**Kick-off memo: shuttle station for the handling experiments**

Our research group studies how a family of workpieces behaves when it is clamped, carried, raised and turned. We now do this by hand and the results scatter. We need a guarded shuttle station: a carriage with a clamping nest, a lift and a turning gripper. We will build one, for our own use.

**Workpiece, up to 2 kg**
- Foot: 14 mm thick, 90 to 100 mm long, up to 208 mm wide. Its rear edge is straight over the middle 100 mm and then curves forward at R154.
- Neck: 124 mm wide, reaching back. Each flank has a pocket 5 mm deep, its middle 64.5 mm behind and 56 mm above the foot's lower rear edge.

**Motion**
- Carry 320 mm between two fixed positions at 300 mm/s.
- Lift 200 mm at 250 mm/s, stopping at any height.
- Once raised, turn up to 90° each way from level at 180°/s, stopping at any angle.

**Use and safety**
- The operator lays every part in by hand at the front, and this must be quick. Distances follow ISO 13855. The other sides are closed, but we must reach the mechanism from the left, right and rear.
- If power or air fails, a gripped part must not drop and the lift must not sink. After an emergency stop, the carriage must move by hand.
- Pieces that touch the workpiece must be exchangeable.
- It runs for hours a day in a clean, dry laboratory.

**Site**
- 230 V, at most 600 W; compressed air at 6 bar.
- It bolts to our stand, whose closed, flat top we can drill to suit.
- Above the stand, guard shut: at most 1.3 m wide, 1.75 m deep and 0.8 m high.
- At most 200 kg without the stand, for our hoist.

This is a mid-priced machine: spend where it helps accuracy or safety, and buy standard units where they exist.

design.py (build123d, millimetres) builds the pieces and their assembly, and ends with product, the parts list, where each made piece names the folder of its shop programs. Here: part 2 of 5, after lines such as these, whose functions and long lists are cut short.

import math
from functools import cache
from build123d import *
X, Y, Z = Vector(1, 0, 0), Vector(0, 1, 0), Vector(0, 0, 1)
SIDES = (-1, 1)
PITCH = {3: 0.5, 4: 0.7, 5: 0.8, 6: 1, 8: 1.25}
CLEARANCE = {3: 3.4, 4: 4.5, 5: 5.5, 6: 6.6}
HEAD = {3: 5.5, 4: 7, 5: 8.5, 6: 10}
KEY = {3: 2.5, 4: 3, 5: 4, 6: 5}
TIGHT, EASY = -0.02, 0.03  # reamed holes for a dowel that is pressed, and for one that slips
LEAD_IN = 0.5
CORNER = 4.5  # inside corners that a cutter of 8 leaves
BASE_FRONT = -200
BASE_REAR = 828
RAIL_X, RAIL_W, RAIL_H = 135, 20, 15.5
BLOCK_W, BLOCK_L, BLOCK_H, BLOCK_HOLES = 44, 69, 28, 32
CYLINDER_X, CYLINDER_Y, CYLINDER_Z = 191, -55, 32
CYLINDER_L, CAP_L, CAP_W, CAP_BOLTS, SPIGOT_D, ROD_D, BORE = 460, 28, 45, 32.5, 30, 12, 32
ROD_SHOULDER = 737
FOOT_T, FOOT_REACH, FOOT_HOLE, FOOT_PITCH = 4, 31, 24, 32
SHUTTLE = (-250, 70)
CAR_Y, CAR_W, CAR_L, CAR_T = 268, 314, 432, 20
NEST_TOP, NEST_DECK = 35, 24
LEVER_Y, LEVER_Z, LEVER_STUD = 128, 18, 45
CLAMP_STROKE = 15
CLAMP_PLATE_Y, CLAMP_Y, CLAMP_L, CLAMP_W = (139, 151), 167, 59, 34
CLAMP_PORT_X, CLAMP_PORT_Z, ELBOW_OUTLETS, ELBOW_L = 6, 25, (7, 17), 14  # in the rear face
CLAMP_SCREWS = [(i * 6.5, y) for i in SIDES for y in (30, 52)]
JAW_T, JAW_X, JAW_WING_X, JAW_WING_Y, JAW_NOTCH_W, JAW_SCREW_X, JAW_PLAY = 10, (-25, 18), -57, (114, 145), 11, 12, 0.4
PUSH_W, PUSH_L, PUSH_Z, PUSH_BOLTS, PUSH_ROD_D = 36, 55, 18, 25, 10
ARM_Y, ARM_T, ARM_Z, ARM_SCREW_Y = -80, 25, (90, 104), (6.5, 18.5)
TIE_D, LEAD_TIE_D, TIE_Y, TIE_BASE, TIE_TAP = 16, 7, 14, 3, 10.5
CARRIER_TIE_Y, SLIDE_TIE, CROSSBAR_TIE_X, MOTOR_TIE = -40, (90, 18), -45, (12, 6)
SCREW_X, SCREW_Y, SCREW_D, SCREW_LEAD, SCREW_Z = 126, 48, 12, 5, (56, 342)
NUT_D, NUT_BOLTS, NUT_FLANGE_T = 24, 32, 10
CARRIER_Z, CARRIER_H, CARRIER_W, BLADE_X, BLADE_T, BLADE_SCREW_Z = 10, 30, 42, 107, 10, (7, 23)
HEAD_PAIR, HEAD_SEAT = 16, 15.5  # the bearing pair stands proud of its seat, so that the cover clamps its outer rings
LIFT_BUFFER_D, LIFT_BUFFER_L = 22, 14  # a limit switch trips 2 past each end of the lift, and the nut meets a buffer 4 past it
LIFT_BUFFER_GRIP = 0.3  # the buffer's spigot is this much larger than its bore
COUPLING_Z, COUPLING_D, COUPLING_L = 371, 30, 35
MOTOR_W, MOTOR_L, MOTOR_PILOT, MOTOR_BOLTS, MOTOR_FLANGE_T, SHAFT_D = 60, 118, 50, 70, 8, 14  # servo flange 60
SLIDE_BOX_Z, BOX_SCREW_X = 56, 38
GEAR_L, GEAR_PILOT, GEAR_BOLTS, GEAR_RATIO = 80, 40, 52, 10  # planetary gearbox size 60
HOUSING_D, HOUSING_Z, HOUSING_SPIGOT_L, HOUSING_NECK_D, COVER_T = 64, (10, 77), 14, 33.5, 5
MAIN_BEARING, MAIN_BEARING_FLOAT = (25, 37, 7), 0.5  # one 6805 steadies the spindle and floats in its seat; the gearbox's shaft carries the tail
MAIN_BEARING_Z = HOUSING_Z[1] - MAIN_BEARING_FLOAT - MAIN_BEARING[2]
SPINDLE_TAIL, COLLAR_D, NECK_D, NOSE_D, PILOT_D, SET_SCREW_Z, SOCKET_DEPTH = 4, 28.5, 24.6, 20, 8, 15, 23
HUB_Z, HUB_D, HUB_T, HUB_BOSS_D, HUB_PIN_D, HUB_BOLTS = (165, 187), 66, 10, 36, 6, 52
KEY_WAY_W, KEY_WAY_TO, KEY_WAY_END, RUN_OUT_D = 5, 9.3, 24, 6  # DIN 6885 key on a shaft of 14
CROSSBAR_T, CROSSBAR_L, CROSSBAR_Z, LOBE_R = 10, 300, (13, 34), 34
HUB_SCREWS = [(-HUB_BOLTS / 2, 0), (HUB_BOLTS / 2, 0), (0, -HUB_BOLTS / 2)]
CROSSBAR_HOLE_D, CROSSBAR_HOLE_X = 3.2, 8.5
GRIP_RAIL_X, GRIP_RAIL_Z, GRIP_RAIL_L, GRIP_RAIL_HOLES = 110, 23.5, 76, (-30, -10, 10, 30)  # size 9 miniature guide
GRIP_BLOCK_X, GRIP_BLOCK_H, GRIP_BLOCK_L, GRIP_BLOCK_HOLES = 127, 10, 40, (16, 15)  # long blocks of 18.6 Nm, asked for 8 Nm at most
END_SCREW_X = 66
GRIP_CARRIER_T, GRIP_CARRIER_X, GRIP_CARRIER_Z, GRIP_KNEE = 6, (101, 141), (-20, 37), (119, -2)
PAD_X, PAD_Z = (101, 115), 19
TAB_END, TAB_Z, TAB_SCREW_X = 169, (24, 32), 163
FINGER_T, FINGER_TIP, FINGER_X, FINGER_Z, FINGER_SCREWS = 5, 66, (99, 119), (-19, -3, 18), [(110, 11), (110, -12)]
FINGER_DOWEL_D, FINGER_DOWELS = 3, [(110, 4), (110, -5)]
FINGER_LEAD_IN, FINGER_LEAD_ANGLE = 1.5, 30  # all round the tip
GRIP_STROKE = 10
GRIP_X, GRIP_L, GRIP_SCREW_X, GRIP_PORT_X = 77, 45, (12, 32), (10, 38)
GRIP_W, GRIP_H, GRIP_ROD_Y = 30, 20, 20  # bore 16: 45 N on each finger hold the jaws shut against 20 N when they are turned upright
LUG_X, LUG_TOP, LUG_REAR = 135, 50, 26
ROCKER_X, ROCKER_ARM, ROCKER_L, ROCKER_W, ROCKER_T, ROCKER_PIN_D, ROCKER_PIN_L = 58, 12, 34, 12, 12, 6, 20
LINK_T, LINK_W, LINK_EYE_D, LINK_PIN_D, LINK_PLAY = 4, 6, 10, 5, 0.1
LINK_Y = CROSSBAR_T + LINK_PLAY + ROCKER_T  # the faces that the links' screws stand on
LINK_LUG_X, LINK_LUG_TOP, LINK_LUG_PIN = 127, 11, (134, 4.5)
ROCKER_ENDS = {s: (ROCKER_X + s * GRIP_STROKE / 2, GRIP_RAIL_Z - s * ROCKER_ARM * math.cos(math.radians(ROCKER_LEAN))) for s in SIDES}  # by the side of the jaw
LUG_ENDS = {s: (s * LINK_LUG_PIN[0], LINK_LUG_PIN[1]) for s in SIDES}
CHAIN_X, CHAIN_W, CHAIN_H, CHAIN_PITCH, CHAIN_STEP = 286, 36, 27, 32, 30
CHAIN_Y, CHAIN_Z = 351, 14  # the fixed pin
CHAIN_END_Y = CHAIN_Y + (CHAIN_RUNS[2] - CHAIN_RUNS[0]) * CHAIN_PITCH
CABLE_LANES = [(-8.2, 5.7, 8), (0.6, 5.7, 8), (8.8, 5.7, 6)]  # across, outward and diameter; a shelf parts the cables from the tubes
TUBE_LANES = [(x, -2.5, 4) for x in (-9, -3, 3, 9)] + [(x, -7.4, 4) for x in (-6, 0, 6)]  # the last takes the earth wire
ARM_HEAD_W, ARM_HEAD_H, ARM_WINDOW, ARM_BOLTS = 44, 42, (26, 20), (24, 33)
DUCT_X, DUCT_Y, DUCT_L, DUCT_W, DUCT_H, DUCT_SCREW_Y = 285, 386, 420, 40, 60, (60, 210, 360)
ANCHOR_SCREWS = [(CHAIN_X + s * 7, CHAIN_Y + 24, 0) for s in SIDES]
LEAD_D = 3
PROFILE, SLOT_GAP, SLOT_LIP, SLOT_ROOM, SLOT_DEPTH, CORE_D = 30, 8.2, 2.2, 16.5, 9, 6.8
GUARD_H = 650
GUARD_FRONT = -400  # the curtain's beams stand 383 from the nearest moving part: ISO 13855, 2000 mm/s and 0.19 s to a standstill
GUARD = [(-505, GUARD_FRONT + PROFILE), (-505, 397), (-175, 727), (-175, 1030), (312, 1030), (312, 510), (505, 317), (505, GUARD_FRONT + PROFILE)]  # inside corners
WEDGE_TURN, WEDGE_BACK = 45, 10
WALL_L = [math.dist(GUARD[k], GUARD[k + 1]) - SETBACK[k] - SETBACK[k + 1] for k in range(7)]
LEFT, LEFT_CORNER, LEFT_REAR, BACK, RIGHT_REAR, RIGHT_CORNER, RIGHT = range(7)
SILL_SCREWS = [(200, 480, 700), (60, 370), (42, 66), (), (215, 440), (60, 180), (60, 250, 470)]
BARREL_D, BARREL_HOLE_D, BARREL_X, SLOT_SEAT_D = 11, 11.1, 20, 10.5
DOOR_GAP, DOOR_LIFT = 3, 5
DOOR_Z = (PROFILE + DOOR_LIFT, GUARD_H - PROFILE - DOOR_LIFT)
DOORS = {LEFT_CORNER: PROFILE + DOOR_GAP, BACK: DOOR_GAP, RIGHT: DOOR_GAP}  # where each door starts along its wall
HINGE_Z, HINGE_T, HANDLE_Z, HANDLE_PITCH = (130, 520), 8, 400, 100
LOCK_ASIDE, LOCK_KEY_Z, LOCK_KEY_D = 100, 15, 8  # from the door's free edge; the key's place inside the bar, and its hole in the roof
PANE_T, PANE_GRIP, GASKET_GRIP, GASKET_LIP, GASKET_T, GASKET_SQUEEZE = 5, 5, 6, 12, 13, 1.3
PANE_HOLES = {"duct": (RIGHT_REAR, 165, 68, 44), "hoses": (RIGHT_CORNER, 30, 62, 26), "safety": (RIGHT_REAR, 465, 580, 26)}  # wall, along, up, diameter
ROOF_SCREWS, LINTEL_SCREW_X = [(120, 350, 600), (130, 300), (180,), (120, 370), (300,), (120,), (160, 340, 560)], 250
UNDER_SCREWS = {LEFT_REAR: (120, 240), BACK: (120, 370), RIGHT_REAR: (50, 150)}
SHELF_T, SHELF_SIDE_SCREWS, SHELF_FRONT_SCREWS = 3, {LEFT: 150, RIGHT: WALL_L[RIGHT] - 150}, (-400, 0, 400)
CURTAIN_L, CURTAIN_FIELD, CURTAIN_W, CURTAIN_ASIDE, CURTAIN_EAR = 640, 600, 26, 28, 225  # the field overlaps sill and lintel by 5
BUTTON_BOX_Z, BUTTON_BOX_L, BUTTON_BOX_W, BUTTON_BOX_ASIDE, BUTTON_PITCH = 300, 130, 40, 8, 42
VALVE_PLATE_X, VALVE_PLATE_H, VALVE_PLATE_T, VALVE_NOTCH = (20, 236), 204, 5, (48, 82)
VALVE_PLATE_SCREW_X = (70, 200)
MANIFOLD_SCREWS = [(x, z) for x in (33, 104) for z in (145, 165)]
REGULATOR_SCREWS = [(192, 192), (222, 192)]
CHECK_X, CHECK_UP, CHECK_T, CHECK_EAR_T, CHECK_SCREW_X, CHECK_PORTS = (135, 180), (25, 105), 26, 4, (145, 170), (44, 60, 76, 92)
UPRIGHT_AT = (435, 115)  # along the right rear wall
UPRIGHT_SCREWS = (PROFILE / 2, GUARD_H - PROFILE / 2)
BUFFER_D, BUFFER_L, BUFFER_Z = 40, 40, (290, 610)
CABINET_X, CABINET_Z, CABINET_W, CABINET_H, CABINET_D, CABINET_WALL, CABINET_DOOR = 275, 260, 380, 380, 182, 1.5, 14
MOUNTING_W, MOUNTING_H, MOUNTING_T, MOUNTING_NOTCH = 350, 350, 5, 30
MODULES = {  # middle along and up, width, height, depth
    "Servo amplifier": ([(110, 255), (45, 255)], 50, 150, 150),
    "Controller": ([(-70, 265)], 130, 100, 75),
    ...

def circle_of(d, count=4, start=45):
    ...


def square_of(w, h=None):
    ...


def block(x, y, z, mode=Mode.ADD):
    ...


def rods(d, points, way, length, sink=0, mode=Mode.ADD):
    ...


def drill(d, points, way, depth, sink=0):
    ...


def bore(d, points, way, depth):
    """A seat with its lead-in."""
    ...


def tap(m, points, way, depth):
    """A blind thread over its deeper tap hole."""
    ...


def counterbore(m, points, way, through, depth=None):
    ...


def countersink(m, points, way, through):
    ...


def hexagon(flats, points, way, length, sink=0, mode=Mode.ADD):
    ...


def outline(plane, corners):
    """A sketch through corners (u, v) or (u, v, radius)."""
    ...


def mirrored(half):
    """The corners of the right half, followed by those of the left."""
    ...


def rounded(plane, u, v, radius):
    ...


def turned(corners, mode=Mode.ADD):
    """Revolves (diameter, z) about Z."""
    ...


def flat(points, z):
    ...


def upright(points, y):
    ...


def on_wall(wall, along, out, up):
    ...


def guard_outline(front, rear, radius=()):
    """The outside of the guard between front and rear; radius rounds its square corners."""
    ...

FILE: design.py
def cover_profile():
    c = LEAD_IN
    return [(HOUSING_NECK_D, 0), (HOUSING_D, 0), (HOUSING_D, COVER_T - 2 * c), (HOUSING_D - 4 * c, COVER_T), (NECK_D + 2, COVER_T), (NECK_D + 2, 1.5), (HOUSING_NECK_D, 1.5)]


def make_swivel_cover():
    with BuildPart() as cover:
        turned(cover_profile())
        drill(CLEARANCE[4], flat(circle_of(GEAR_BOLTS), COVER_T), -Z, COVER_T)
    return cover.part


def spindle_profile():
    journal, c = MAIN_BEARING[0] + 0.006, LEAD_IN  # k5
    out, tip, nose, pilot = MAIN_BEARING_Z + MAIN_BEARING[2] + 1, HUB_Z[1] + CROSSBAR_T - 1, NOSE_D - 0.02, PILOT_D - 0.02
    return [(0, SPINDLE_TAIL), (COLLAR_D - 2 * c, SPINDLE_TAIL), (COLLAR_D, SPINDLE_TAIL + c), (COLLAR_D, MAIN_BEARING_Z), (journal, MAIN_BEARING_Z), (journal, out),
            (NECK_D, out + 1), (NECK_D, HUB_Z[0]), (nose, HUB_Z[0]), (nose, HUB_Z[1] - 2 * c), (nose - 2 * c, HUB_Z[1] - c), (pilot, HUB_Z[1] - c), (pilot, tip - c), (pilot - 2 * c, tip), (0, tip)]


HUB_PIN_Z = (HUB_Z[0] + HUB_Z[1] - HUB_T) / 2


def make_spindle():
    with BuildPart() as spindle:
        turned(spindle_profile())
        bore(SHAFT_D + EASY, [(0, 0, SPINDLE_TAIL)], Z, SOCKET_DEPTH)
        drill(RUN_OUT_D, [(COLLAR_D / 2, 0, KEY_WAY_END - 0.5)], -X, COLLAR_D / 2)  # the broach runs out here
        block((0, KEY_WAY_TO), KEY_WAY_W + 0.02, (SPINDLE_TAIL, KEY_WAY_END), Mode.SUBTRACT)
        drill(5, [(0, COLLAR_D / 2, SET_SCREW_Z)], -Y, COLLAR_D / 2)
        drill(HUB_PIN_D, [(0, NOSE_D / 2, HUB_PIN_Z)], -Y, NOSE_D)
    return spindle.part


def hub_profile():
    (rear, front), c = HUB_Z, LEAD_IN
    return [(NOSE_D + 0.01, rear + c), (NOSE_D + 0.01 + 2 * c, rear), (HUB_BOSS_D - 2 * c, rear), (HUB_BOSS_D, rear + c), (HUB_BOSS_D, front - HUB_T), (HUB_D - 2 * c, front - HUB_T),
            (HUB_D, front - HUB_T + c), (HUB_D, front), (NOSE_D + 0.01, front)]


def make_hub():
    with BuildPart() as hub:
        turned(hub_profile())
        drill(CLEARANCE[5], flat(HUB_SCREWS, HUB_Z[1]), -Z, HUB_T)
        drill(HUB_PIN_D, [(0, HUB_BOSS_D / 2, HUB_PIN_Z)], -Y, HUB_BOSS_D)
    return hub.part


# Gripper

CARRIER_FACE = -GRIP_BLOCK_H - GRIP_CARRIER_T


def carrier_screws(side):
    return [(side * GRIP_BLOCK_X + x, CARRIER_FACE, GRIP_RAIL_Z + z) for x, z in square_of(*GRIP_BLOCK_HOLES)]


def make_crossbar():
    low, top = CROSSBAR_Z
    with BuildPart() as bar:
        with BuildSketch(Plane.XZ):
            add(outline(Plane.XY, mirrored([(LOBE_R, -LOBE_R / 2), (LOBE_R, low, low), (CROSSBAR_L / 2, low), (CROSSBAR_L / 2, top)])))
            with Locations((0, -LOBE_R)):
                Rectangle(2 * LOBE_R, 2 * LOBE_R, mode=Mode.SUBTRACT)
            Circle(LOBE_R)
        extrude(amount=CROSSBAR_T, dir=Y)
        bore(PILOT_D + 0.01, [(0, CROSSBAR_T, 0)], -Y, CROSSBAR_T)
        drill(5, upright(HUB_SCREWS, 0), Y, CROSSBAR_T)
        drill(3, [(s * GRIP_RAIL_X + x, 0, GRIP_RAIL_Z) for s in SIDES for x in GRIP_RAIL_HOLES], Y, CROSSBAR_T)
        drill(4, [(s * END_SCREW_X, 0, GRIP_RAIL_Z) for s in SIDES], Y, CROSSBAR_T)
        drill(CROSSBAR_HOLE_D, [(CROSSBAR_HOLE_X, 0, 0)], Y, CROSSBAR_T)
        drill(ROCKER_PIN_D + TIGHT, [(ROCKER_X, CROSSBAR_T, GRIP_RAIL_Z)], -Y, ROCKER_PIN_L - ROCKER_T + 0.2)
        tap(4, [(x, CROSSBAR_T / 2, top) for x in (CROSSBAR_TIE_X, *[GRIP_X + x for x in GRIP_SCREW_X])], -Z, 11)
    return bar.part


def carrier_body(side, lug=False):
    (inner, outer), (low, top), (knee_x, knee_z) = GRIP_CARRIER_X, GRIP_CARRIER_Z, GRIP_KNEE
    corners = [(inner, low), (knee_x, low), (knee_x, knee_z, CORNER), (outer, knee_z), (outer, TAB_Z[0], CORNER), (TAB_END, TAB_Z[0]), (TAB_END, TAB_Z[1]), (outer, TAB_Z[1], CORNER)]
    corners += ([(outer, LUG_TOP), (LUG_X, LUG_TOP), (LUG_X, top, CORNER)] if lug else [(outer, top)]) + [(inner, top)]
    extrude(outline(Plane.XZ.offset(GRIP_BLOCK_H), [(side * c[0], *c[1:]) for c in corners]), GRIP_CARRIER_T, dir=-Y)
    block([side * x for x in PAD_X], (CARRIER_FACE - FINGER_T, CARRIER_FACE), (PAD_Z, top))
    block((side * LINK_LUG_X, side * outer), (-GRIP_BLOCK_H, LINK_Y), (knee_z, LINK_LUG_TOP))  # reaches under the crossbar to the link
    tap(4, upright([LUG_ENDS[side]], LINK_Y), -Y, 7)
    counterbore(3, carrier_screws(side), Y, GRIP_CARRIER_T, 3)
    drill(4, [(side * x, CARRIER_FACE, z) for x, z in FINGER_SCREWS], Y, GRIP_CARRIER_T)
    drill(FINGER_DOWEL_D + TIGHT, [(side * x, CARRIER_FACE, z) for x, z in FINGER_DOWELS], Y, GRIP_CARRIER_T)
    drill(3, [(side * TAB_SCREW_X, CARRIER_FACE, sum(TAB_Z) / 2)], Y, GRIP_CARRIER_T)


def make_following_carrier():
    with BuildPart() as carrier:
        carrier_body(-1)
    return carrier.part


def make_driven_carrier():
    with BuildPart() as carrier:
        carrier_body(1, lug=True)
        block((LUG_X, GRIP_CARRIER_X[1]), (-GRIP_BLOCK_H, LUG_REAR), (CROSSBAR_Z[1] + 2.5, LUG_TOP))
        drill(CLEARANCE[5], [(LUG_X, GRIP_ROD_Y, CROSSBAR_Z[1] + GRIP_H / 2)], X, GRIP_CARRIER_X[1] - LUG_X)  # the rod finds its line before its nuts are tightened
    return carrier.part


FINGER_LEAD_L = FINGER_LEAD_IN / math.tan(math.radians(FINGER_LEAD_ANGLE))


def make_finger(lead_in=True):
    """One piece for both sides: the left one lies turned over."""
    (inner, outer), (low, ledge, top) = FINGER_X, FINGER_Z
    corners = [(FINGER_TIP, low), (outer, low), (outer, top), (inner, top), (inner, ledge, CORNER), (FINGER_TIP, ledge)]
    with BuildPart() as finger:
        extrude(outline(Plane.XZ.offset(-FINGER_T / 2), corners), FINGER_T, dir=-Y)
        if lead_in:
            tip = finger.faces().sort_by(Axis.X)[0]
            chamfer(tip.edges(), FINGER_LEAD_IN, FINGER_LEAD_L, reference=tip)
        drill(CLEARANCE[4], upright(FINGER_SCREWS, -FINGER_T / 2), Y, FINGER_T)
        drill(FINGER_DOWEL_D + EASY, upright(FINGER_DOWELS, -FINGER_T / 2), Y, FINGER_T)
    return finger.part


def make_rocker():
    arms = [(s * ROCKER_ARM, 0, ROCKER_T) for s in SIDES]
    with BuildPart() as rocker:
        extrude(rounded(Plane.XY, ROCKER_L, ROCKER_W, ROCKER_W / 2), ROCKER_T)
        drill(ROCKER_PIN_D + EASY, [(0, 0, ROCKER_T)], -Z, ROCKER_T)
        drill(4, arms, -Z, ROCKER_T)
    return rocker.part


def grip_link(side):
    """From the rocker's end at the origin to the lug of this side's jaw."""
    length = round(math.dist(ROCKER_ENDS[side], LUG_ENDS[side]), 2)
    with BuildPart() as bar:
        with BuildSketch() as blank:
            Rectangle(length, LINK_W, align=(Align.MIN, Align.CENTER))
            with Locations((0, 0), (length, 0)):
                Circle(LINK_EYE_D / 2)
            fillet(blank.vertices().filter_by(lambda corner: abs(abs(corner.Y) - LINK_W / 2) < 0.001), LINK_EYE_D / 2)
        extrude(amount=LINK_T)
        drill(LINK_PIN_D + EASY, [(0, 0, 0), (length, 0, 0)], Z, LINK_T)
    return bar.part


def make_short_link():
    return grip_link(1)


def make_long_link():
    return grip_link(-1)


# Guard


def slot_corners():
    """One T-slot, its mouth at the origin and its depth along -v."""
    room, wide = SLOT_ROOM / 2, SLOT_LIP + 2.4
    return mirrored([(SLOT_GAP / 2, 0), (SLOT_GAP / 2, -SLOT_LIP), (room, -SLOT_LIP), (room, -wide), (room - SLOT_DEPTH + wide, -SLOT_DEPTH)])


@cache
def profile_section():
    with BuildSketch() as section:
        RectangleRounded(PROFILE, PROFILE, 2)
        Circle(CORE_D / 2, mode=Mode.SUBTRACT)
        with PolarLocations(PROFILE / 2, 4):
            add(outline(Plane.XY, slot_corners()), rotation=-90, mode=Mode.SUBTRACT)
    return section.sketch


@cache
def wedge_section():
    """The 45 degree post: the guard's inside corner at the origin, its wide side toward +y."""
    faces = [Rot(0, 0, -WEDGE_TURN / 2) * Pos(WEDGE_BACK, v) for v in (0, PROFILE / 2, PROFILE)]
    narrow, middle, wide = [(f.position.X, f.position.Y) for f in faces]
    with BuildSketch() as section:
        add(outline(Plane.XY, mirrored([narrow, wide])))
        for s in SIDES:
            with Locations((s * middle[0], middle[1])):
                add(outline(Plane.XY, slot_corners()), rotation=-s * (90 + WEDGE_TURN / 2), mode=Mode.SUBTRACT)
        with Locations((0, PROFILE / 2 + 2)):
            Circle(CORE_D / 2, mode=Mode.SUBTRACT)
    return section.sketch


def profile_bar(length, barrels=True, screws=()):
    """A length of profile along X, cross-drilled for its connectors and for screws that bear on a slot's floor."""
    with BuildPart() as bar:
        extrude(Plane.YZ * profile_section(), length, dir=X)
        if barrels:
            drill(BARREL_HOLE_D, [(x, -PROFILE / 2, 0) for x in (BARREL_X, length - BARREL_X)], Y, PROFILE)
        if screws:
            counterbore_at = [(x, 0, PROFILE / 2) for x in screws]
            drill(CLEARANCE[5], counterbore_at, -Z, PROFILE)
            drill(SLOT_SEAT_D, counterbore_at, -Z, SLOT_DEPTH)
    return bar.part


def door_width(wall):
    return WALL_L[wall] - DOORS[wall] - DOOR_GAP


def lock_along(wall):
    """Where a door's switch stands along its wall; only the right door is free at its start."""
    return DOORS[wall] + (LOCK_ASIDE if wall == RIGHT else door_width(wall) - LOCK_ASIDE)


def opening(wall):
    """Between which profiles a wall's pane stands: along, and up."""
    if wall in DOORS:
        return (DOORS[wall] + PROFILE, DOORS[wall] + door_width(wall) - PROFILE), (DOOR_Z[0] + PROFILE, DOOR_Z[1] - PROFILE)
    return (0, WALL_L[wall]), (PROFILE, GUARD_H - PROFILE)


def opening_size(wall, more=0):
    return [b - a + 2 * more for a, b in opening(wall)]


def pane(wall):
    wide, high = opening_size(wall, PANE_GRIP)
    with BuildPart() as sheet:
        Box(wide, high, PANE_T)
        for _, along, up, d in [hole for hole in PANE_HOLES.values() if hole[0] == wall]:
            drill(d, [(along - WALL_L[wall] / 2, up - GUARD_H / 2, PANE_T / 2)], -Z, PANE_T)
    return sheet.part


def make_left_bar():
    return profile_bar(WALL_L[LEFT], screws=SILL_SCREWS[LEFT])


def make_left_corner_bar():
    return profile_bar(WALL_L[LEFT_CORNER], screws=SILL_SCREWS[LEFT_CORNER])


def make_left_rear_bar():
    return profile_bar(WALL_L[LEFT_REAR], screws=SILL_SCREWS[LEFT_REAR])


def make_back_bar():
    return profile_bar(WALL_L[BACK], screws=SILL_SCREWS[BACK])


def make_right_rear_bar():
    return profile_bar(WALL_L[RIGHT_REAR], screws=SILL_SCREWS[RIGHT_REAR])


def make_right_corner_bar():
    return profile_bar(WALL_L[RIGHT_CORNER], screws=SILL_SCREWS[RIGHT_CORNER])


def make_right_bar():
    return profile_bar(WALL_L[RIGHT], screws=SILL_SCREWS[RIGHT])


def make_left_pane():
    return pane(LEFT)


def make_left_corner_pane():
    return pane(LEFT_CORNER)


def make_left_rear_pane():
    return pane(LEFT_REAR)


def make_back_pane():
    return pane(BACK)


def make_right_rear_pane():
    return pane(RIGHT_REAR)


def make_right_corner_pane():
    return pane(RIGHT_CORNER)


def make_right_pane():
    return pane(RIGHT)


LINTEL_SCREWS = [(s * LINTEL_SCREW_X, GUARD_FRONT + PROFILE / 2, 0) for s in SIDES]
SHELF_SCREWS = [(x, GUARD_FRONT + PROFILE / 2, 0) for x in SHELF_FRONT_SCREWS]


def make_roof_pane():
    """Its holes are wide, so that it can grow with the heat"""
    with BuildPart() as roof:
        extrude(guard_outline(GUARD_FRONT, GUARD[3][1] + PROFILE, (3,)), PANE_T, dir=Z)
        drill(CLEARANCE[6], [on_wall(k, along, PROFILE / 2, 0) for k in range(7) for along in ROOF_SCREWS[k]] + LINTEL_SCREWS, Z, PANE_T)
        drill(LOCK_KEY_D, [on_wall(k, lock_along(k), -LOCK_KEY_Z, 0) for k in DOORS], Z, PANE_T)  # a key frees the door locks here
    return roof.part


def make_under_pane():
    """Shuts the guard from below, where it overhangs the base plate"""
    with BuildPart() as under:
        extrude(rounded(Plane.XY, (GUARD[3][0] - PROFILE, GUARD[4][0] + PROFILE), (BASE_REAR + 2, GUARD[3][1] + PROFILE), 3), -PANE_T)
        drill(CLEARANCE[6], [on_wall(k, along, PROFILE / 2, 0) for k in UNDER_SCREWS for along in UNDER_SCREWS[k]], -Z, PANE_T)
    return under.part


def make_front_shelf():
    """Shuts the guard from below, where it reaches out in front of the base plate"""
    with BuildPart() as shelf:
        extrude(rounded(Plane.XY, (GUARD[0][0] - PROFILE, GUARD[7][0] + PROFILE), (GUARD_FRONT, BASE_FRONT - 2), 3), -SHELF_T)
        drill(CLEARANCE[5], [on_wall(k, along, PROFILE / 2, 0) for k, along in SHELF_SIDE_SCREWS.items()] + SHELF_SCREWS, -Z, SHELF_T)
    return shelf.part


def make_left_corner_door_bar():
    return profile_bar(door_width(LEFT_CORNER) - 2 * PROFILE)


def make_back_door_bar():
    return profile_bar(door_width(BACK) - 2 * PROFILE)


def make_right_door_bar():
    return profile_bar(door_width(RIGHT) - 2 * PROFILE)


def make_front_lintel():
    """The front sill is the same bar."""
    return profile_bar(GUARD[7][0] - GUARD[0][0])


def make_jamb():
    return profile_bar(GUARD_H - 2 * PROFILE)


def make_door_stile():
    return profile_bar(DOOR_Z[1] - DOOR_Z[0], barrels=False)


def make_square_post():
    return profile_bar(GUARD_H, barrels=False)


def make_cabinet_upright():
    return profile_bar(GUARD_H, barrels=False, screws=UPRIGHT_SCREWS)


def make_wedge_post():
    with BuildPart() as post:
        extrude(wedge_section(), GUARD_H, dir=Z)
    return post.part


def make_valve_plate():
    (left, right), (notch_x, notch_z) = VALVE_PLATE_X, VALVE_NOTCH
    with BuildPart() as plate:
        corners = [(notch_x, 0), (right, 0), (right, VALVE_PLATE_H, 3), (left, VALVE_PLATE_H, 3), (left, notch_z), (notch_x, notch_z, 10)]
        extrude(outline(Plane.XY, corners), VALVE_PLATE_T, dir=-Z)
        drill(CLEARANCE[5], flat([(x, PROFILE / 2) for x in VALVE_PLATE_SCREW_X + CHECK_SCREW_X] + MANIFOLD_SCREWS + REGULATOR_SCREWS, 0), -Z, VALVE_PLATE_T)
    return plate.part


CABINET_SCREWS = [(along - CABINET_X, z - CABINET_Z) for along in UPRIGHT_AT for z in BUFFER_Z]


def module_screws(name):
    middles, _, high, _ = MODULES[name]
    return [(x, z + s * (high / 2 + 6)) for x, z in middles for s in SIDES]


def make_mounting_plate():
    with BuildPart() as plate:
        extrude(rounded(Plane.XY, MOUNTING_W, ((CABINET_H - MOUNTING_H) / 2, (CABINET_H + MOUNTING_H) / 2), 5), -MOUNTING_T)
        for s in SIDES:  # these pass the door's lugs
            extrude(rounded(Plane.XY, (s * (MOUNTING_W / 2 - 12), s * CABINET_W), ((CABINET_H - MOUNTING_NOTCH) / 2, (CABINET_H + MOUNTING_NOTCH) / 2), 5), -MOUNTING_T, mode=Mode.SUBTRACT)
        drill(CLEARANCE[6], flat(CABINET_SCREWS, 0), -Z, MOUNTING_T)
        drill(4, flat([p for name in MODULES for p in module_screws(name)], 0), -Z, MOUNTING_T)
    return plate.part


# Standard parts and bought units, to their catalogue sizes

ORIGIN = [(0, 0, 0)]


def thread(male, d, start, way, length, pitch=None):
    return {"male": male, "d": d, "pitch": pitch or PITCH[d], "from": list(start), "to": list(Vector(start) + way * length)}


def tapped(d, points, way, depth, pitch=None):
    return [thread(False, d, p, way, depth, pitch) for p in points]


@cache
def screw(standard, m, length):
    with BuildPart() as part:
        tip = [(m, 0.12 * m - length), (0.76 * m, -length), (0, -length)]
        if standard == "ISO4762":
            top, key = m, KEY[m]
            turned([(0, m), (HEAD[m] - 0.2 * m, m), (HEAD[m], 0.9 * m), (HEAD[m], 0), (m, 0)] + tip)
        elif standard == "ISO7380":
            top, key = 0.55 * m, 0.6 * m
            turned([(0, top), (0.8 * m, top), (1.7 * m, 0.23 * m), (1.9 * m, 0.08 * m), (1.9 * m, 0), (m, 0)] + tip)
        elif standard == "ISO10642":
            top, key = 0, 0.6 * m
            turned([(0, 0), (2.24 * m, 0), (m, -0.62 * m)] + tip)
        else:
            top, key = 0, m / 2
            turned([(0, 0), (m, 0)] + tip)
        hexagon(key, [(0, 0, top)], -Z, 0.45 * m, mode=Mode.SUBTRACT)
    return part.part


@cache
def dowel(d, length):
    c = d / 10
    with BuildPart() as pin:
        turned([(0, 0), (d - 2 * c, 0), (d, c), (d, length - c), (d - 2 * c, length), (0, length)])
    return pin.part


@cache
def ring(inside, outside, height):
    with BuildPart() as part:
        turned([(inside, 0), (outside, 0), (outside, height), (inside, height)])
    return part.part


@cache
def thin_nut(m=10):
    flats, high = {5: (8, 2.5), 10: (16, 5), 12: (14, 4), 20: (26, 6)}[m]
    with BuildPart() as nut:
        hexagon(flats, ORIGIN, Z, high)
        drill(m, ORIGIN, Z, high)
    return nut.part


def rail_corners(wide, high, play=0):
    """A guide rail with a ball track in each flank."""
    half, track = wide / 2 + play, wide / 10
    return mirrored([(half, 0), (half, 0.45 * high - track + play), (half - track, 0.45 * high + play), (half - track, 0.6 * high - play), (half, 0.6 * high + track - play),
                     (half, high - 0.7 * track), (half - 0.7 * track, high + play)])


def guide_rail(wide, high, length, holes, m, seat):
    with BuildPart() as rail:
        extrude(outline(Plane.XZ, rail_corners(wide, high)), length, dir=Y)
        counterbore(m, [(0, y, high) for y in holes], -Z, high, high - seat)
    return rail.part


def runner(rail, wide, low, high, length):
    block(wide, length, (low, high))
    extrude(outline(Plane.XZ, rail_corners(*rail, 0.05)), 100, both=True, mode=Mode.SUBTRACT)


RUNNER_CAP_SCREWS = [(-17, 20), (17, 20)]


def runner_block():
    with BuildPart() as body:
        runner((RAIL_W, RAIL_H), BLOCK_W, 6, BLOCK_H, 48)
        block(14, 48, (BLOCK_H - 0.5, BLOCK_H), Mode.SUBTRACT)
        drill(3.6, [(s * 16, -24, z) for s in SIDES for z in (9.5, 15)], Y, 48)  # ball returns
        drill(5, flat(square_of(BLOCK_HOLES), BLOCK_H), -Z, 8)
        for s in SIDES:
            drill(3, upright(RUNNER_CAP_SCREWS, s * 24), -s * Y, 5)
    return body.part


def runner_cap():
    with BuildPart() as cap:
        runner((RAIL_W, RAIL_H), BLOCK_W - 1, 6, BLOCK_H - 1, (24, BLOCK_L / 2))
        rods(5, upright(RUNNER_CAP_SCREWS, BLOCK_L / 2), Y, 1.5)
        rods(3, upright(RUNNER_CAP_SCREWS, 24), -Y, 4)
        rods(6, [(0, BLOCK_L / 2, 22)], Y, 5)  # grease nipple
    return cap.part


def miniature_block(rail, wide, high, length, holes):
    with BuildPart() as body:
        runner(rail, wide, 2.5, high, length)
        drill(3, flat(square_of(*holes), high), -Z, 4.5)
    return body.part


CAP_HOLES = square_of(CAP_BOLTS)
PORT = (9.7, 0.907)  # G1/8
PISTON_Y = (CAP_L + 1 - SHUTTLE[0], CAP_L + 39 - SHUTTLE[0])


def cylinder_cap(rod):
    """The outer face on y = 0, the barrel toward +y; the port is on +x."""
    with BuildPart() as cap:
        extrude(rounded(Plane.XZ, CAP_W, CAP_W, 3), -CAP_L)
        rods(SPIGOT_D, ORIGIN, -Y, 18 if rod else 4)
        drill(6, upright(CAP_HOLES, 0), Y, 16)
        drill(9, upright([p for p in CAP_HOLES if p[1] > 0], 0), Y, 1.5)
        block(14, (0, 3), (17.5, 20.5), Mode.SUBTRACT)
        drill(16.4, [(0, CAP_L, 0)], -Y, 20)  # cushion chamber
        drill(PORT[0], [(CAP_W / 2, CAP_L / 2, 0)], -X, 8)
        drill(5, [(CAP_W / 2, CAP_L / 2, 0)], -X, CAP_W / 2)
        drill(4, [(CAP_W / 2, CAP_L - 5, 9)], -X, 2)  # cushion needle
        if rod:
            drill(16, [(0, -18, 0)], Y, 26)
            drill(20, [(0, -18, 0)], Y, 6)
    return cap.part


def cylinder_barrel():
    length = CYLINDER_L - 2 * CAP_L
    with BuildPart() as barrel:
        extrude(rounded(Plane.XZ, CAP_W - 1, CAP_W - 1, 4), -length)
        drill(BORE, ORIGIN, Y, length)
        drill(5, upright(CAP_HOLES, 0), Y, length)
        for s in SIDES:
            block((s * 4.5, s * 9.5), (0, length), (17.5, CAP_W / 2), Mode.SUBTRACT)  # switch grooves
            block((s * 19.5, s * CAP_W / 2), (0, length), 14, Mode.SUBTRACT)
    return barrel.part


def piston_rod():
    rear, front = PISTON_Y
    groove = lambda z, wide, d: [(BORE - 0.4, z), (d, z), (d, z + wide), (BORE - 0.4, z + wide)]
    with BuildPart() as rod:
        turned([(0, rear - 18), (14, rear - 18), (16, rear - 15), (16, rear), (BORE - 0.4, rear), *groove(rear + 3, 5, 24), *groove(rear + 18, 10, 24), *groove(front - 8, 5, 24),
                (BORE - 0.4, front), (16, front), (16, front + 15), (ROD_D, front + 18), (ROD_D, ROD_SHOULDER), (10, ROD_SHOULDER), (10, ROD_SHOULDER + 22), (0, ROD_SHOULDER + 22)])
    return rod.part


def cylinder_foot():
    low = -CYLINDER_Z
    with BuildPart() as foot:
        section = [(0, -6), (-FOOT_T, -6), (-FOOT_T, low + FOOT_T, 2), (-FOOT_REACH, low + FOOT_T), (-FOOT_REACH, low), (0, low, 6)]
        extrude(outline(Plane.YZ.offset(-CAP_W / 2), section), CAP_W, dir=X)
        drill(SPIGOT_D + 0.2, ORIGIN, -Y, FOOT_T)
        drill(6.6, upright([p for p in CAP_HOLES if p[1] < 0], 0), -Y, FOOT_T)
        drill(7, [(s * FOOT_PITCH / 2, -FOOT_HOLE, low) for s in SIDES], Z, FOOT_T)
    return foot.part


def port_elbow():
    with BuildPart() as elbow:
        rods(PORT[0], ORIGIN, -Z, 6)
        hexagon(13, ORIGIN, Z, 5)
        rods(11, ORIGIN, Z, 12)
        extrude(rounded(Plane.XY.offset(7.5), 13, (-7, 7), 4), 13)
        rods(12.5, [(0, 0, 14)], Y, 22)
        drill(8, [(0, 22, 14)], -Y, 14)
    return elbow.part


def floating_coupling():
    """The flange face on z = 0; the rod comes from -z."""
    with BuildPart() as coupling:
        turned([(0, 20), (10, 20), (10, 0), (32, 0), (32, -18), (29, -20), (20, -20), (20, -28), (10, -28), (10, -8), (0, -8)])
    return coupling.part


def plain(x, y, z):
    with BuildPart() as part:
        block(x, y, z)
    return part.part


def round_part(corners):
    with BuildPart() as part:
        turned(corners)
    return part.part


def inline_throttle():
    with BuildPart() as valve:
        rods(17, [(0, -31, 0)], Y, 62)
        chamfer(valve.edges().filter_by(GeomType.CIRCLE), 1.5)
        rods(20, ORIGIN, Z, 17)
        hexagon(14, [(0, 0, 17)], Z, 4)
        rods(12, [(0, 0, 21)], Z, 7)
        for s in SIDES:
            drill(8, [(0, s * 31, 0)], -s * Y, 15)
    return valve.part


def tie_mount():
    with BuildPart() as mount:
        extrude(rounded(Plane.XY, 28, 28, 2), 2)
        extrude(rounded(Plane.XZ, 26, (1, 18), 6), 2, both=True)
        extrude(rounded(Plane.XZ, 23, (3, 16.5), 5), 2, both=True, mode=Mode.SUBTRACT)
        block((-16, -11), 6, (12, 18))
    return mount.part


def cable_saddle(d):
    """A screwed saddle with its tie; the lines run along y."""
    with BuildPart() as saddle:
        block(10, (-6, TIE_Y + 2), (0, TIE_BASE))
        rods(d + 2, [(0, TIE_Y - 2, TIE_BASE + d / 2)], Y, 4)
        drill(d, [(0, TIE_Y - 2, TIE_BASE + d / 2)], Y, 4)
        countersink(4, [(0, 0, TIE_BASE)], -Z, TIE_BASE)
    return saddle.part


def snap_bush(d, wall):
    """Its flange lies on z = 0; four slit arms catch behind the wall."""
    with BuildPart() as bush:
        turned([(d - 2, 1), (d + 3, 1), (d + 3, 0), (d - 0.1, 0), (d - 0.1, -wall - 0.3), (d + 0.9, -wall - 0.3), (d - 0.4, -wall - 2.8), (d - 2, -wall - 2.8)])
        for across in ((2 * d, 1.6), (1.6, 2 * d)):
            block(*across, (-1, -wall - 3), Mode.SUBTRACT)
    return bush.part


def grommet(d):
    half = PANE_T / 2
    return round_part([(d - 4, -half - 2), (d + 5, -half - 2), (d + 5, -half), (d, -half), (d, half), (d + 5, half), (d + 5, half + 2), (d - 4, half + 2)])


def cable_marker():
    """A sleeve along y with its flag toward +x."""
    with BuildPart() as marker:
        rods(LEAD_D + 1.5, [(0, -7, 0)], Y, 14)
        block((0, 11), 14, 0.8)
        drill(LEAD_D, [(0, -7, 0)], Y, 14)
    return marker.part


def push_cylinder():
    """Compact cylinder, its mounting face on y = 0."""
    with BuildPart() as case:
        extrude(rounded(Plane.XZ, PUSH_W, PUSH_W, 3), PUSH_L)
        counterbore(4, upright(square_of(PUSH_BOLTS), -PUSH_L), Y, PUSH_L)
        for s in SIDES:
            for t in SIDES:
                block((s * 2, s * 6), (-PUSH_L, 0), (t * 14.5, t * PUSH_W / 2), Mode.SUBTRACT)
        drill(22, [(0, -PUSH_L, 0)], Y, 1.5)
        drill(20, [(0, -18, 0)], -Y, 14 + CLAMP_STROKE)
        drill(PUSH_ROD_D + 0.1, ORIGIN, -Y, 18)
        drill(5, [(PUSH_W / 2, y, 0) for y in (-12, -44)], -X, 5)
    return case.part


def throttle_elbow():
    with BuildPart() as elbow:
        rods(5, ORIGIN, -Z, 3.5)
        hexagon(8, ORIGIN, Z, 3)
        rods(9.5, ORIGIN, Z, 14, 0)
        rods(9, [(0, 0, 8)], Y, 17)
        rods(4, ORIGIN, Z, 19)
        rods(7, [(0, 0, 18)], Z, 4)
        drill(4, [(0, 17, 8)], -Y, 9)
    return elbow.part


PILOT_Z = 18


def pilot_elbow(top):
    """Two push-in rings on a stem M5: the supply leaves toward +y, the pilot line toward +x."""
    with BuildPart() as elbow:
        rods(5, ORIGIN, -Z, 3.5)
        hexagon(8, ORIGIN, Z, 3)
        rods(9.5, ORIGIN, Z, 23)
        rods(6, ORIGIN, Z, top)
        for z, way in ((8, Y), (PILOT_Z, X)):
            rods(9, [(0, 0, z)], way, 17)
            drill(4, [Vector(0, 0, z) + way * 17], -way, 9)
    return elbow.part


def tube_elbow(outlets):
    """A push-in elbow M5; its tubes leave toward +y."""
    with BuildPart() as elbow:
        rods(5, ORIGIN, -Z, 3.5)
        hexagon(8, ORIGIN, Z, 2)
        rods(7.5, ORIGIN, Z, outlets[-1] + 3)
        rods(9, [(0, 0, z) for z in outlets], Y, ELBOW_L)
        drill(4, [(0, ELBOW_L, z) for z in outlets], -Y, 8)
    return elbow.part


CLAMP_ROD_Z, CLAMP_GUIDES, CLAMP_GUIDE_L = 26, [(-12.5, 9), (12.5, 9)], 40
CLAMP_PORTS = [(s * CLAMP_PORT_X, CLAMP_L, CLAMP_PORT_Z) for s in SIDES]


def clamp_cylinder():
    with BuildPart() as case:
        block(CLAMP_W, (0, CLAMP_L), (0, CLAMP_W))
        counterbore(4, flat(CLAMP_SCREWS, CLAMP_W), -Z, CLAMP_W)
        for s in SIDES:
            block((s * 2, s * 5), (0, CLAMP_L), (CLAMP_W - 1.2, CLAMP_W), Mode.SUBTRACT)
        drill(12, [(0, 4, CLAMP_ROD_Z)], Y, 8 + CLAMP_STROKE)
        drill(6.1, [(0, 0, CLAMP_ROD_Z)], Y, 4)
        drill(6.1, upright(CLAMP_GUIDES, 0), Y, CLAMP_GUIDE_L + CLAMP_STROKE + 1)
        drill(5, CLAMP_PORTS, -Y, 4.5)
    return case.part


CLAMP_PLATE = [y - CLAMP_Y for y in CLAMP_PLATE_Y]
JAW_SEATS = [(s * JAW_SCREW_X, sum(CLAMP_PLATE) / 2, NEST_DECK + JAW_PLAY) for s in SIDES]


def clamp_rod():
    with BuildPart() as rod:
        block(CLAMP_W, CLAMP_PLATE, (2, NEST_DECK + JAW_PLAY))
        block(JAW_NOTCH_W - 1, CLAMP_PLATE, (NEST_DECK, CLAMP_W - 1))
        rods(6, upright(CLAMP_GUIDES, CLAMP_PLATE[1]), Y, CLAMP_GUIDE_L - CLAMP_PLATE[1])
        rods(6, [(0, CLAMP_PLATE[1], CLAMP_ROD_Z)], Y, 10 - CLAMP_PLATE[1])
        rods(11.9, [(0, 4, CLAMP_ROD_Z)], Y, 8)
        drill(3, JAW_SEATS, -Z, 8)
    return rod.part


def clamping_lever():
    """The stud's tip at the origin, the arm along y, to both sides of the stud."""
    with BuildPart() as lever:
        rods(5, ORIGIN, -X, LEVER_STUD)
        rods(15, ORIGIN, -X, 14, LEVER_STUD)
        rods(9, [(-LEVER_STUD - 8, 24, 0)], -Y, 54)
        hexagon(11, [(-LEVER_STUD - 8, -22, 0)], -Y, 8)
        hexagon(11, [(-LEVER_STUD - 8, 20, 0)], Y, 8)
    return lever.part


def block_switch(thick):
    with BuildPart() as switch:
        block(12, (-thick, 0), 13)
        counterbore(3, [(0, -thick, 0)], Y, thick, 3)
    return switch.part


def motor_section(more=0):
    half, short = MOTOR_W / 2 + more, 12 + more * math.tan(math.pi / 8)
    return mirrored([(short, -half), (half, -short), (half, short), (short, half)])


MOTOR_STRAP_X = MOTOR_W / 2 + 6


def motor_strap():
    """A tie round the motor, with a cradle in which its cable is tied along y, set high to give the loop below it more room."""
    with BuildPart() as strap:
        extrude(outline(Plane.XY, motor_section(1.2)), 4, both=True)
        rods(12, [(MOTOR_STRAP_X, 4, 0)], Y, 12)
        extrude(outline(Plane.XY, motor_section()), 6, both=True, mode=Mode.SUBTRACT)
        drill(8, [(MOTOR_STRAP_X, 4, 0)], Y, 12)
    return strap.part

def servo_stator():
    """The flange face on z = 0, the shaft toward +z; brake and encoder lie in the tail."""
    with BuildPart() as motor:
        extrude(rounded(Plane.XY, MOTOR_W, MOTOR_W, 4), -MOTOR_FLANGE_T)
        extrude(outline(Plane.XY.offset(-MOTOR_FLANGE_T), motor_section()), MOTOR_L - MOTOR_FLANGE_T, dir=-Z)
        rods(MOTOR_PILOT, ORIGIN, Z, 3)
        rods(18, [(0, 28, 20 - MOTOR_L)], Y, 20)  # hybrid socket
        drill(9, [(0, 48, 20 - MOTOR_L)], -Y, 10)
        drill(5.5, flat(circle_of(MOTOR_BOLTS), 0), -Z, MOTOR_FLANGE_T)
        drill(SHAFT_D + 1.1, [(0, 0, 3)], -Z, MOTOR_L - 8)
        drill(29, ORIGIN, -Z, 47, 14)
        drill(45, ORIGIN, -Z, 6, 76)
        drill(31, ORIGIN, -Z, 4, 100)
    return motor.part


@cache
def servo_rotor():
    journal = SHAFT_D + 1
    disc = lambda d, top, low: [(journal, top), (d, top), (d, low), (journal, low)]
    return round_part([(0, 30), (SHAFT_D - 1, 30), (SHAFT_D, 29.5), (SHAFT_D, 3), (journal, 3), *disc(28, -15, -60), *disc(44, -77, -81), *disc(30, -101, -103), (journal, -110), (0, -110)])


def gear_case():
    with BuildPart() as case:
        rods(MOTOR_W, ORIGIN, -Z, 48)
        extrude(rounded(Plane.XY.offset(-48), MOTOR_W, MOTOR_W, 4), 48 - GEAR_L)
        rods(GEAR_PILOT, ORIGIN, Z, 3)
        turned([(0, 3), (17.1, 3), (17.1, -14), (46, -14), (46, -42), (30, -42), (30, 4 - GEAR_L), (MOTOR_PILOT, 4 - GEAR_L), (MOTOR_PILOT, -GEAR_L), (0, -GEAR_L)], Mode.SUBTRACT)
        drill(5, flat(circle_of(GEAR_BOLTS), 0), -Z, 10)
        drill(5, flat(circle_of(MOTOR_BOLTS), -GEAR_L), Z, 14)
    return case.part


def gear_output():
    with BuildPart() as output:
        turned([(0, 35), (SHAFT_D - 1, 35), (SHAFT_D, 34.5), (SHAFT_D, 5), (17, 5), (17, -14.2), (44, -14.2), (44, -24), (0, -24)])
        rods(19, flat(circle_of(26, 3), -24), -Z, 14)  # planets
        extrude(rounded(Plane.YZ.offset(4), KEY_WAY_W, (8, 33), KEY_WAY_W / 2), KEY_WAY_W)  # key 5 x 5 x 25
    return output.part


def shaft_coupling():
    half = COUPLING_L / 2
    with BuildPart() as coupling:
        turned([(8, 0), (COUPLING_D, 0), (COUPLING_D, 11), (25, 11), (25, COUPLING_L - 11), (COUPLING_D, COUPLING_L - 11), (COUPLING_D, COUPLING_L), (SHAFT_D, COUPLING_L), (SHAFT_D, half), (8, half)])
    return coupling.part


SCREW_RELIEF = (HEAD_PAIR - 1.5, HEAD_PAIR + 0.5)  # the undercut lets the lock nut reach the inner rings


def ball_screw():
    (low, top), (journal_end, thread_start) = SCREW_Z, SCREW_RELIEF
    journal = 8.005  # k5
    return round_part([(0, low - 8), (7, low - 8), (journal, low - 7.5), (journal, low), (10.5, low), (SCREW_D, low + 2), (SCREW_D, top), (10, top), (10, top + journal_end), (8.4, top + journal_end),
                       (8.4, top + thread_start), (10, top + thread_start), (10, top + 26), (8, top + 26), (8, top + 45), (0, top + 45)])


def lift_buffer():
    """Its spigot sticks in a bearing block; its nose passes between the nut's screws."""
    inside, spigot = SCREW_D + 1, LIFT_BUFFER_D + LIFT_BUFFER_GRIP
    return round_part([(inside, -3), (spigot, -3), (spigot, 0), (30, 0), (30, 6), (NUT_D, 6), (NUT_D, LIFT_BUFFER_L), (inside, LIFT_BUFFER_L)])


def ball_nut():
    with BuildPart() as nut:
        rods(40, ORIGIN, -Z, NUT_FLANGE_T)
        block(40, 31, (-NUT_FLANGE_T, 0), Mode.INTERSECT)
        rods(NUT_D, ORIGIN, Z, CARRIER_H)
        drill(SCREW_D + 0.1, [(0, 0, -NUT_FLANGE_T)], Z, CARRIER_H + NUT_FLANGE_T)
        drill(4.5, flat(circle_of(NUT_BOLTS), 0), -Z, NUT_FLANGE_T)
    return nut.part


@cache
def junction_box():
    with BuildPart() as box:
        extrude(rounded(Plane.XY, 2 * BOX_SCREW_X + 12, 26, 5), 8)
        block(62, 26, (0, 16))
        rods(9, [(x, y, 16) for x in (-22, -7.5, 7.5, 22) for y in (-6, 6)], Z, 5)
        drill(4.5, [(s * BOX_SCREW_X, 0, 0) for s in SIDES], Z, 8)
    return box.part


LINK_SHOULDER = LINK_T + 2 * LINK_PLAY


def link_screw():
    with BuildPart() as part:
        turned([(0, -5), (3.2, -5), (4, -4.6), (4, 0), (LINK_PIN_D, 0), (LINK_PIN_D, LINK_SHOULDER), (8, LINK_SHOULDER), (8, LINK_SHOULDER + 3.5), (0, LINK_SHOULDER + 3.5)])
        hexagon(2.5, [(0, 0, LINK_SHOULDER + 3.5)], -Z, 2, mode=Mode.SUBTRACT)
    return part.part


GRIP_ROD = (0, GRIP_ROD_Y, GRIP_H / 2)


def grip_cylinder():
    with BuildPart() as case:
        block((0, GRIP_L), (0, GRIP_W), (0, GRIP_H))
        counterbore(4, [(x, CROSSBAR_T / 2, GRIP_H) for x in GRIP_SCREW_X], -Z, GRIP_H)
        drill(16, [GRIP_ROD], X, 8 + GRIP_STROKE, 15)
        drill(6.1, [GRIP_ROD], X, GRIP_L, 20)
        drill(5, [(x, GRIP_ROD_Y, GRIP_H) for x in GRIP_PORT_X], -Z, 4)
    return case.part


# Energy chain: y runs from a link's first pin to its second, +z is the outside of the bend

CHAIN_INNER, CHAIN_OUTER = (13, 15.4), (15.6, CHAIN_W / 2)


def chain_cheeks(across, pin, reach):
    for s in SIDES:
        block([s * x for x in across], (pin, reach), CHAIN_H)
        rods(CHAIN_H, [(s * across[0], pin, 0)], s * X, across[1] - across[0])
        drill(6.2 if across == CHAIN_INNER else 13, [(s * across[0], pin, 0)], s * X, across[1] - across[0])


def chain_web(y):
    for s in SIDES:
        block((s * 12.8, s * CHAIN_W / 2), y, CHAIN_H)


def chain_comb(y, outward):
    """The strain relief at each end of the chain, which grips every line"""
    block(25.6, (y - 3, y), CHAIN_H)
    for across, out, d in CABLE_LANES + TUBE_LANES:
        drill(d, [(across, y, out * outward)], -Y, 3)


def chain_link():
    middle, half = CHAIN_PITCH / 2, CHAIN_H / 2
    with BuildPart() as link:
        chain_cheeks(CHAIN_INNER, 0, middle)
        chain_cheeks(CHAIN_OUTER, CHAIN_PITCH, middle)
        chain_web((middle - 2, middle + 2))
        block(25.6, (0.5, CHAIN_PITCH - 0.5), (half - 3, half))
        block(25.6, (6, CHAIN_PITCH - 6), (-half, 3 - half))
        block(25.6, (middle - 2, middle + 2), (0, 1))  # shelf
    return link.part


def chain_anchor():
    with BuildPart() as anchor:
        chain_cheeks(CHAIN_OUTER, 0, CHAIN_PITCH / 2)
        chain_web((14, CHAIN_PITCH))
        block(CHAIN_W, (14, CHAIN_PITCH), (-CHAIN_Z, 3.5 - CHAIN_Z))
        chain_comb(CHAIN_PITCH, -1)
        countersink(4, [(x - CHAIN_X, y - CHAIN_Y, 3.5 - CHAIN_Z) for x, y, _ in ANCHOR_SCREWS], -Z, 3.5)
    return anchor.part


CHAIN_END_L = CAR_Y + CAR_L + ARM_Y - CHAIN_END_Y


def chain_end():
    with BuildPart() as end:
        chain_cheeks(CHAIN_INNER, 0, CHAIN_PITCH / 2)
        chain_web((14, CHAIN_END_L))
        block(25.6, (1, CHAIN_END_L), (CHAIN_H / 2 - 3, CHAIN_H / 2))
        block(CHAIN_W, (CHAIN_END_L - 7, CHAIN_END_L), ARM_HEAD_H - 1)
        block(25.6, (14, CHAIN_END_L), CHAIN_H - 6, Mode.SUBTRACT)
        chain_comb(CHAIN_END_L, 1)
        drill(3, upright(square_of(*ARM_BOLTS), CHAIN_END_L), -Y, 7)
    return end.part


def duct():
    half, top = DUCT_W / 2, DUCT_H - 1.5
    with BuildPart() as trough:
        corners = [(half, 0), (half, top), (half - 2.1, top), (half - 2.1, top - 1.5), (half - 1.5, top - 1.5), (half - 1.5, 1.5)]
        extrude(outline(Plane.XZ, mirrored(corners)), DUCT_L, dir=Y)
        drill(4.5, [(0, y, 0) for y in DUCT_SCREW_Y], Z, 1.5)
    return trough.part


def duct_lid():
    half, top = DUCT_W / 2, DUCT_H - 1.5
    with BuildPart() as lid:
        corners = [(half, DUCT_H), (half, top), (half - 2.2, top), (half - 2.2, top - 1.6), (half - 1.6, top - 1.6), (half - 2.4, top - 5), (half - 3.2, top - 5), (half - 3.2, top)]
        extrude(outline(Plane.XZ, mirrored(corners)), DUCT_L, dir=Y)
    return lid.part


# Guard fittings. Those on a profile's face have it at z = 0, and its slot along x


def connector_anchor():
    with BuildPart() as anchor:
        block((-SLOT_LIP - 2.3, -SLOT_LIP), 15, 8)
        rods(6, [(-SLOT_LIP, 0, 0)], X, BARREL_X + 8)
    return anchor.part


def connector_barrel():
    with BuildPart() as barrel:
        rods(BARREL_D, [(BARREL_X, -13.5, 0)], Y, 27)
        drill(6, ORIGIN, X, 2 * BARREL_X)
        hexagon(4, [(BARREL_X, -13.5, 0)], Y, 3, mode=Mode.SUBTRACT)
    return barrel.part


@cache
def slot_nut(m):
    with BuildPart() as nut:
        extrude(outline(Plane.YZ.offset(-8), mirrored([(4, -1), (4, -SLOT_LIP), (7.5, -SLOT_LIP), (7.5, -4.6), (4.8, -7.4)])), 16, dir=X)
        drill(m, ORIGIN, -Z, SLOT_DEPTH)
    return nut.part


def gasket(wall):
    with BuildPart() as strip:
        Box(*opening_size(wall, GASKET_GRIP), SLOT_GAP)
        Box(*opening_size(wall), GASKET_T)
        Box(*opening_size(wall, -GASKET_LIP), GASKET_T, mode=Mode.SUBTRACT)
        Box(*opening_size(wall, PANE_GRIP), PANE_T - GASKET_SQUEEZE, mode=Mode.SUBTRACT)
    return strip.part


HINGE_SCREW = (PROFILE + DOOR_GAP) / 2


@cache
def hinge_leaf(side):
    """Side -1 is the fixed leaf with the pin; y is the pivot's direction."""
    with BuildPart() as leaf:
        block((side * 7.2, side * 30), 48, (0, HINGE_T))
        for y in [(-24, -10.1), (10.1, 24)] if side < 0 else [(-10, 10)]:
            block((0, side * 8), y, (1, HINGE_T))
            rods(14, [(0, y[0], HINGE_T)], Y, y[1] - y[0])
        rods(6 if side < 0 else 6.1, [(0, -24, HINGE_T)], Y, 48, mode=Mode.ADD if side < 0 else Mode.SUBTRACT)
        countersink(5, [(side * HINGE_SCREW, 0, HINGE_T)], -Z, HINGE_T)
    return leaf.part


def handle():
    feet = [(s * HANDLE_PITCH / 2, 0, 0) for s in SIDES]
    with BuildPart() as bow:
        half = HANDLE_PITCH / 2
        extrude(outline(Plane.XZ, mirrored([(half - 10, 30, 6), (half - 10, 0), (half + 10, 0), (half + 10, 40, 14)])), 9, both=True)
        counterbore(5, [(x, 0, 40) for x, _, _ in feet], -Z, 40, 32)
    return bow.part


INTERLOCK_SCREWS = [(-18, 0), (18, 0)]


def interlock_switch():
    with BuildPart() as switch:
        block(60, (-14, 12), (0, 22))
        block(60, (-74, -14), (8, 22))
        block(20, (-39, -31), (8, 19), Mode.SUBTRACT)  # the door's tongue is locked in here
        drill(6, [(0, 12, LOCK_KEY_Z)], -Y, 6)  # hand release
        counterbore(5, flat(INTERLOCK_SCREWS, 22), -Z, 22, 14)
    return switch.part


def interlock_actuator():
    with BuildPart() as actuator:
        block(60, 24, (0, 8))
        block(14, 4, (8, 18))  # tongue
        countersink(5, flat(INTERLOCK_SCREWS, 8), -Z, 8)
    return actuator.part


BUTTON_EARS = [(s * (BUTTON_BOX_L / 2 + 8), 0, 0) for s in SIDES]
CURTAIN_EARS = [(s * CURTAIN_EAR, 0, 0) for s in SIDES]


def button_box():
    with BuildPart() as box:
        block(BUTTON_BOX_L, (-BUTTON_BOX_ASIDE - BUTTON_BOX_W / 2, -BUTTON_BOX_ASIDE + BUTTON_BOX_W / 2), (0, BUTTON_BOX_W))
        block(BUTTON_BOX_L + 32, 16, (0, 8))
        drill(5.5, BUTTON_EARS, Z, 8)
    return box.part


def light_curtain():
    """Its ears lie on the post; the housing stands beside that, in front of sill and lintel, and looks along +y."""
    face = CURTAIN_ASIDE + CURTAIN_W / 2
    with BuildPart() as curtain:
        block(CURTAIN_L, (face - CURTAIN_W, face), (0, CURTAIN_W))
        block(CURTAIN_FIELD, (face - 1, face), (8, CURTAIN_W - 8), Mode.SUBTRACT)  # window
        for x, _, _ in CURTAIN_EARS:
            block((x - 10, x + 10), (-8, CURTAIN_ASIDE), (0, 8))
        drill(5.5, CURTAIN_EARS, Z, 8)
    return curtain.part


VALVE_X = (45, 64, 83, 104)
SOLENOID_SEATS = [(x, 198, -Y) for x in VALVE_X[:3]] + [(VALVE_X[3], 112, Y), (VALVE_X[3], 180, -Y)]


def manifold():
    with BuildPart() as valves:
        block((25, 116), (135, 175), (-25, 0))
        for x in VALVE_X:
            block((x - 8.5, x + 8.5), (112, 198 if x < 100 else 180), (-50, -25))
        drill(5, flat(MANIFOLD_SCREWS, 0), -Z, 10)
        for x, y, way in SOLENOID_SEATS:
            drill(8, [(x, y, -37.5)], way, 10)
    return valves.part


def solenoid():
    with BuildPart() as coil:
        block(17, (0, 16), (-25, 0))
        rods(9, [(0, 16, -12.5)], Y, 22)
        rods(8, [(0, 0, -12.5)], -Y, 8)
    return coil.part


CHECK_MIDDLE = sum(CHECK_X) / 2
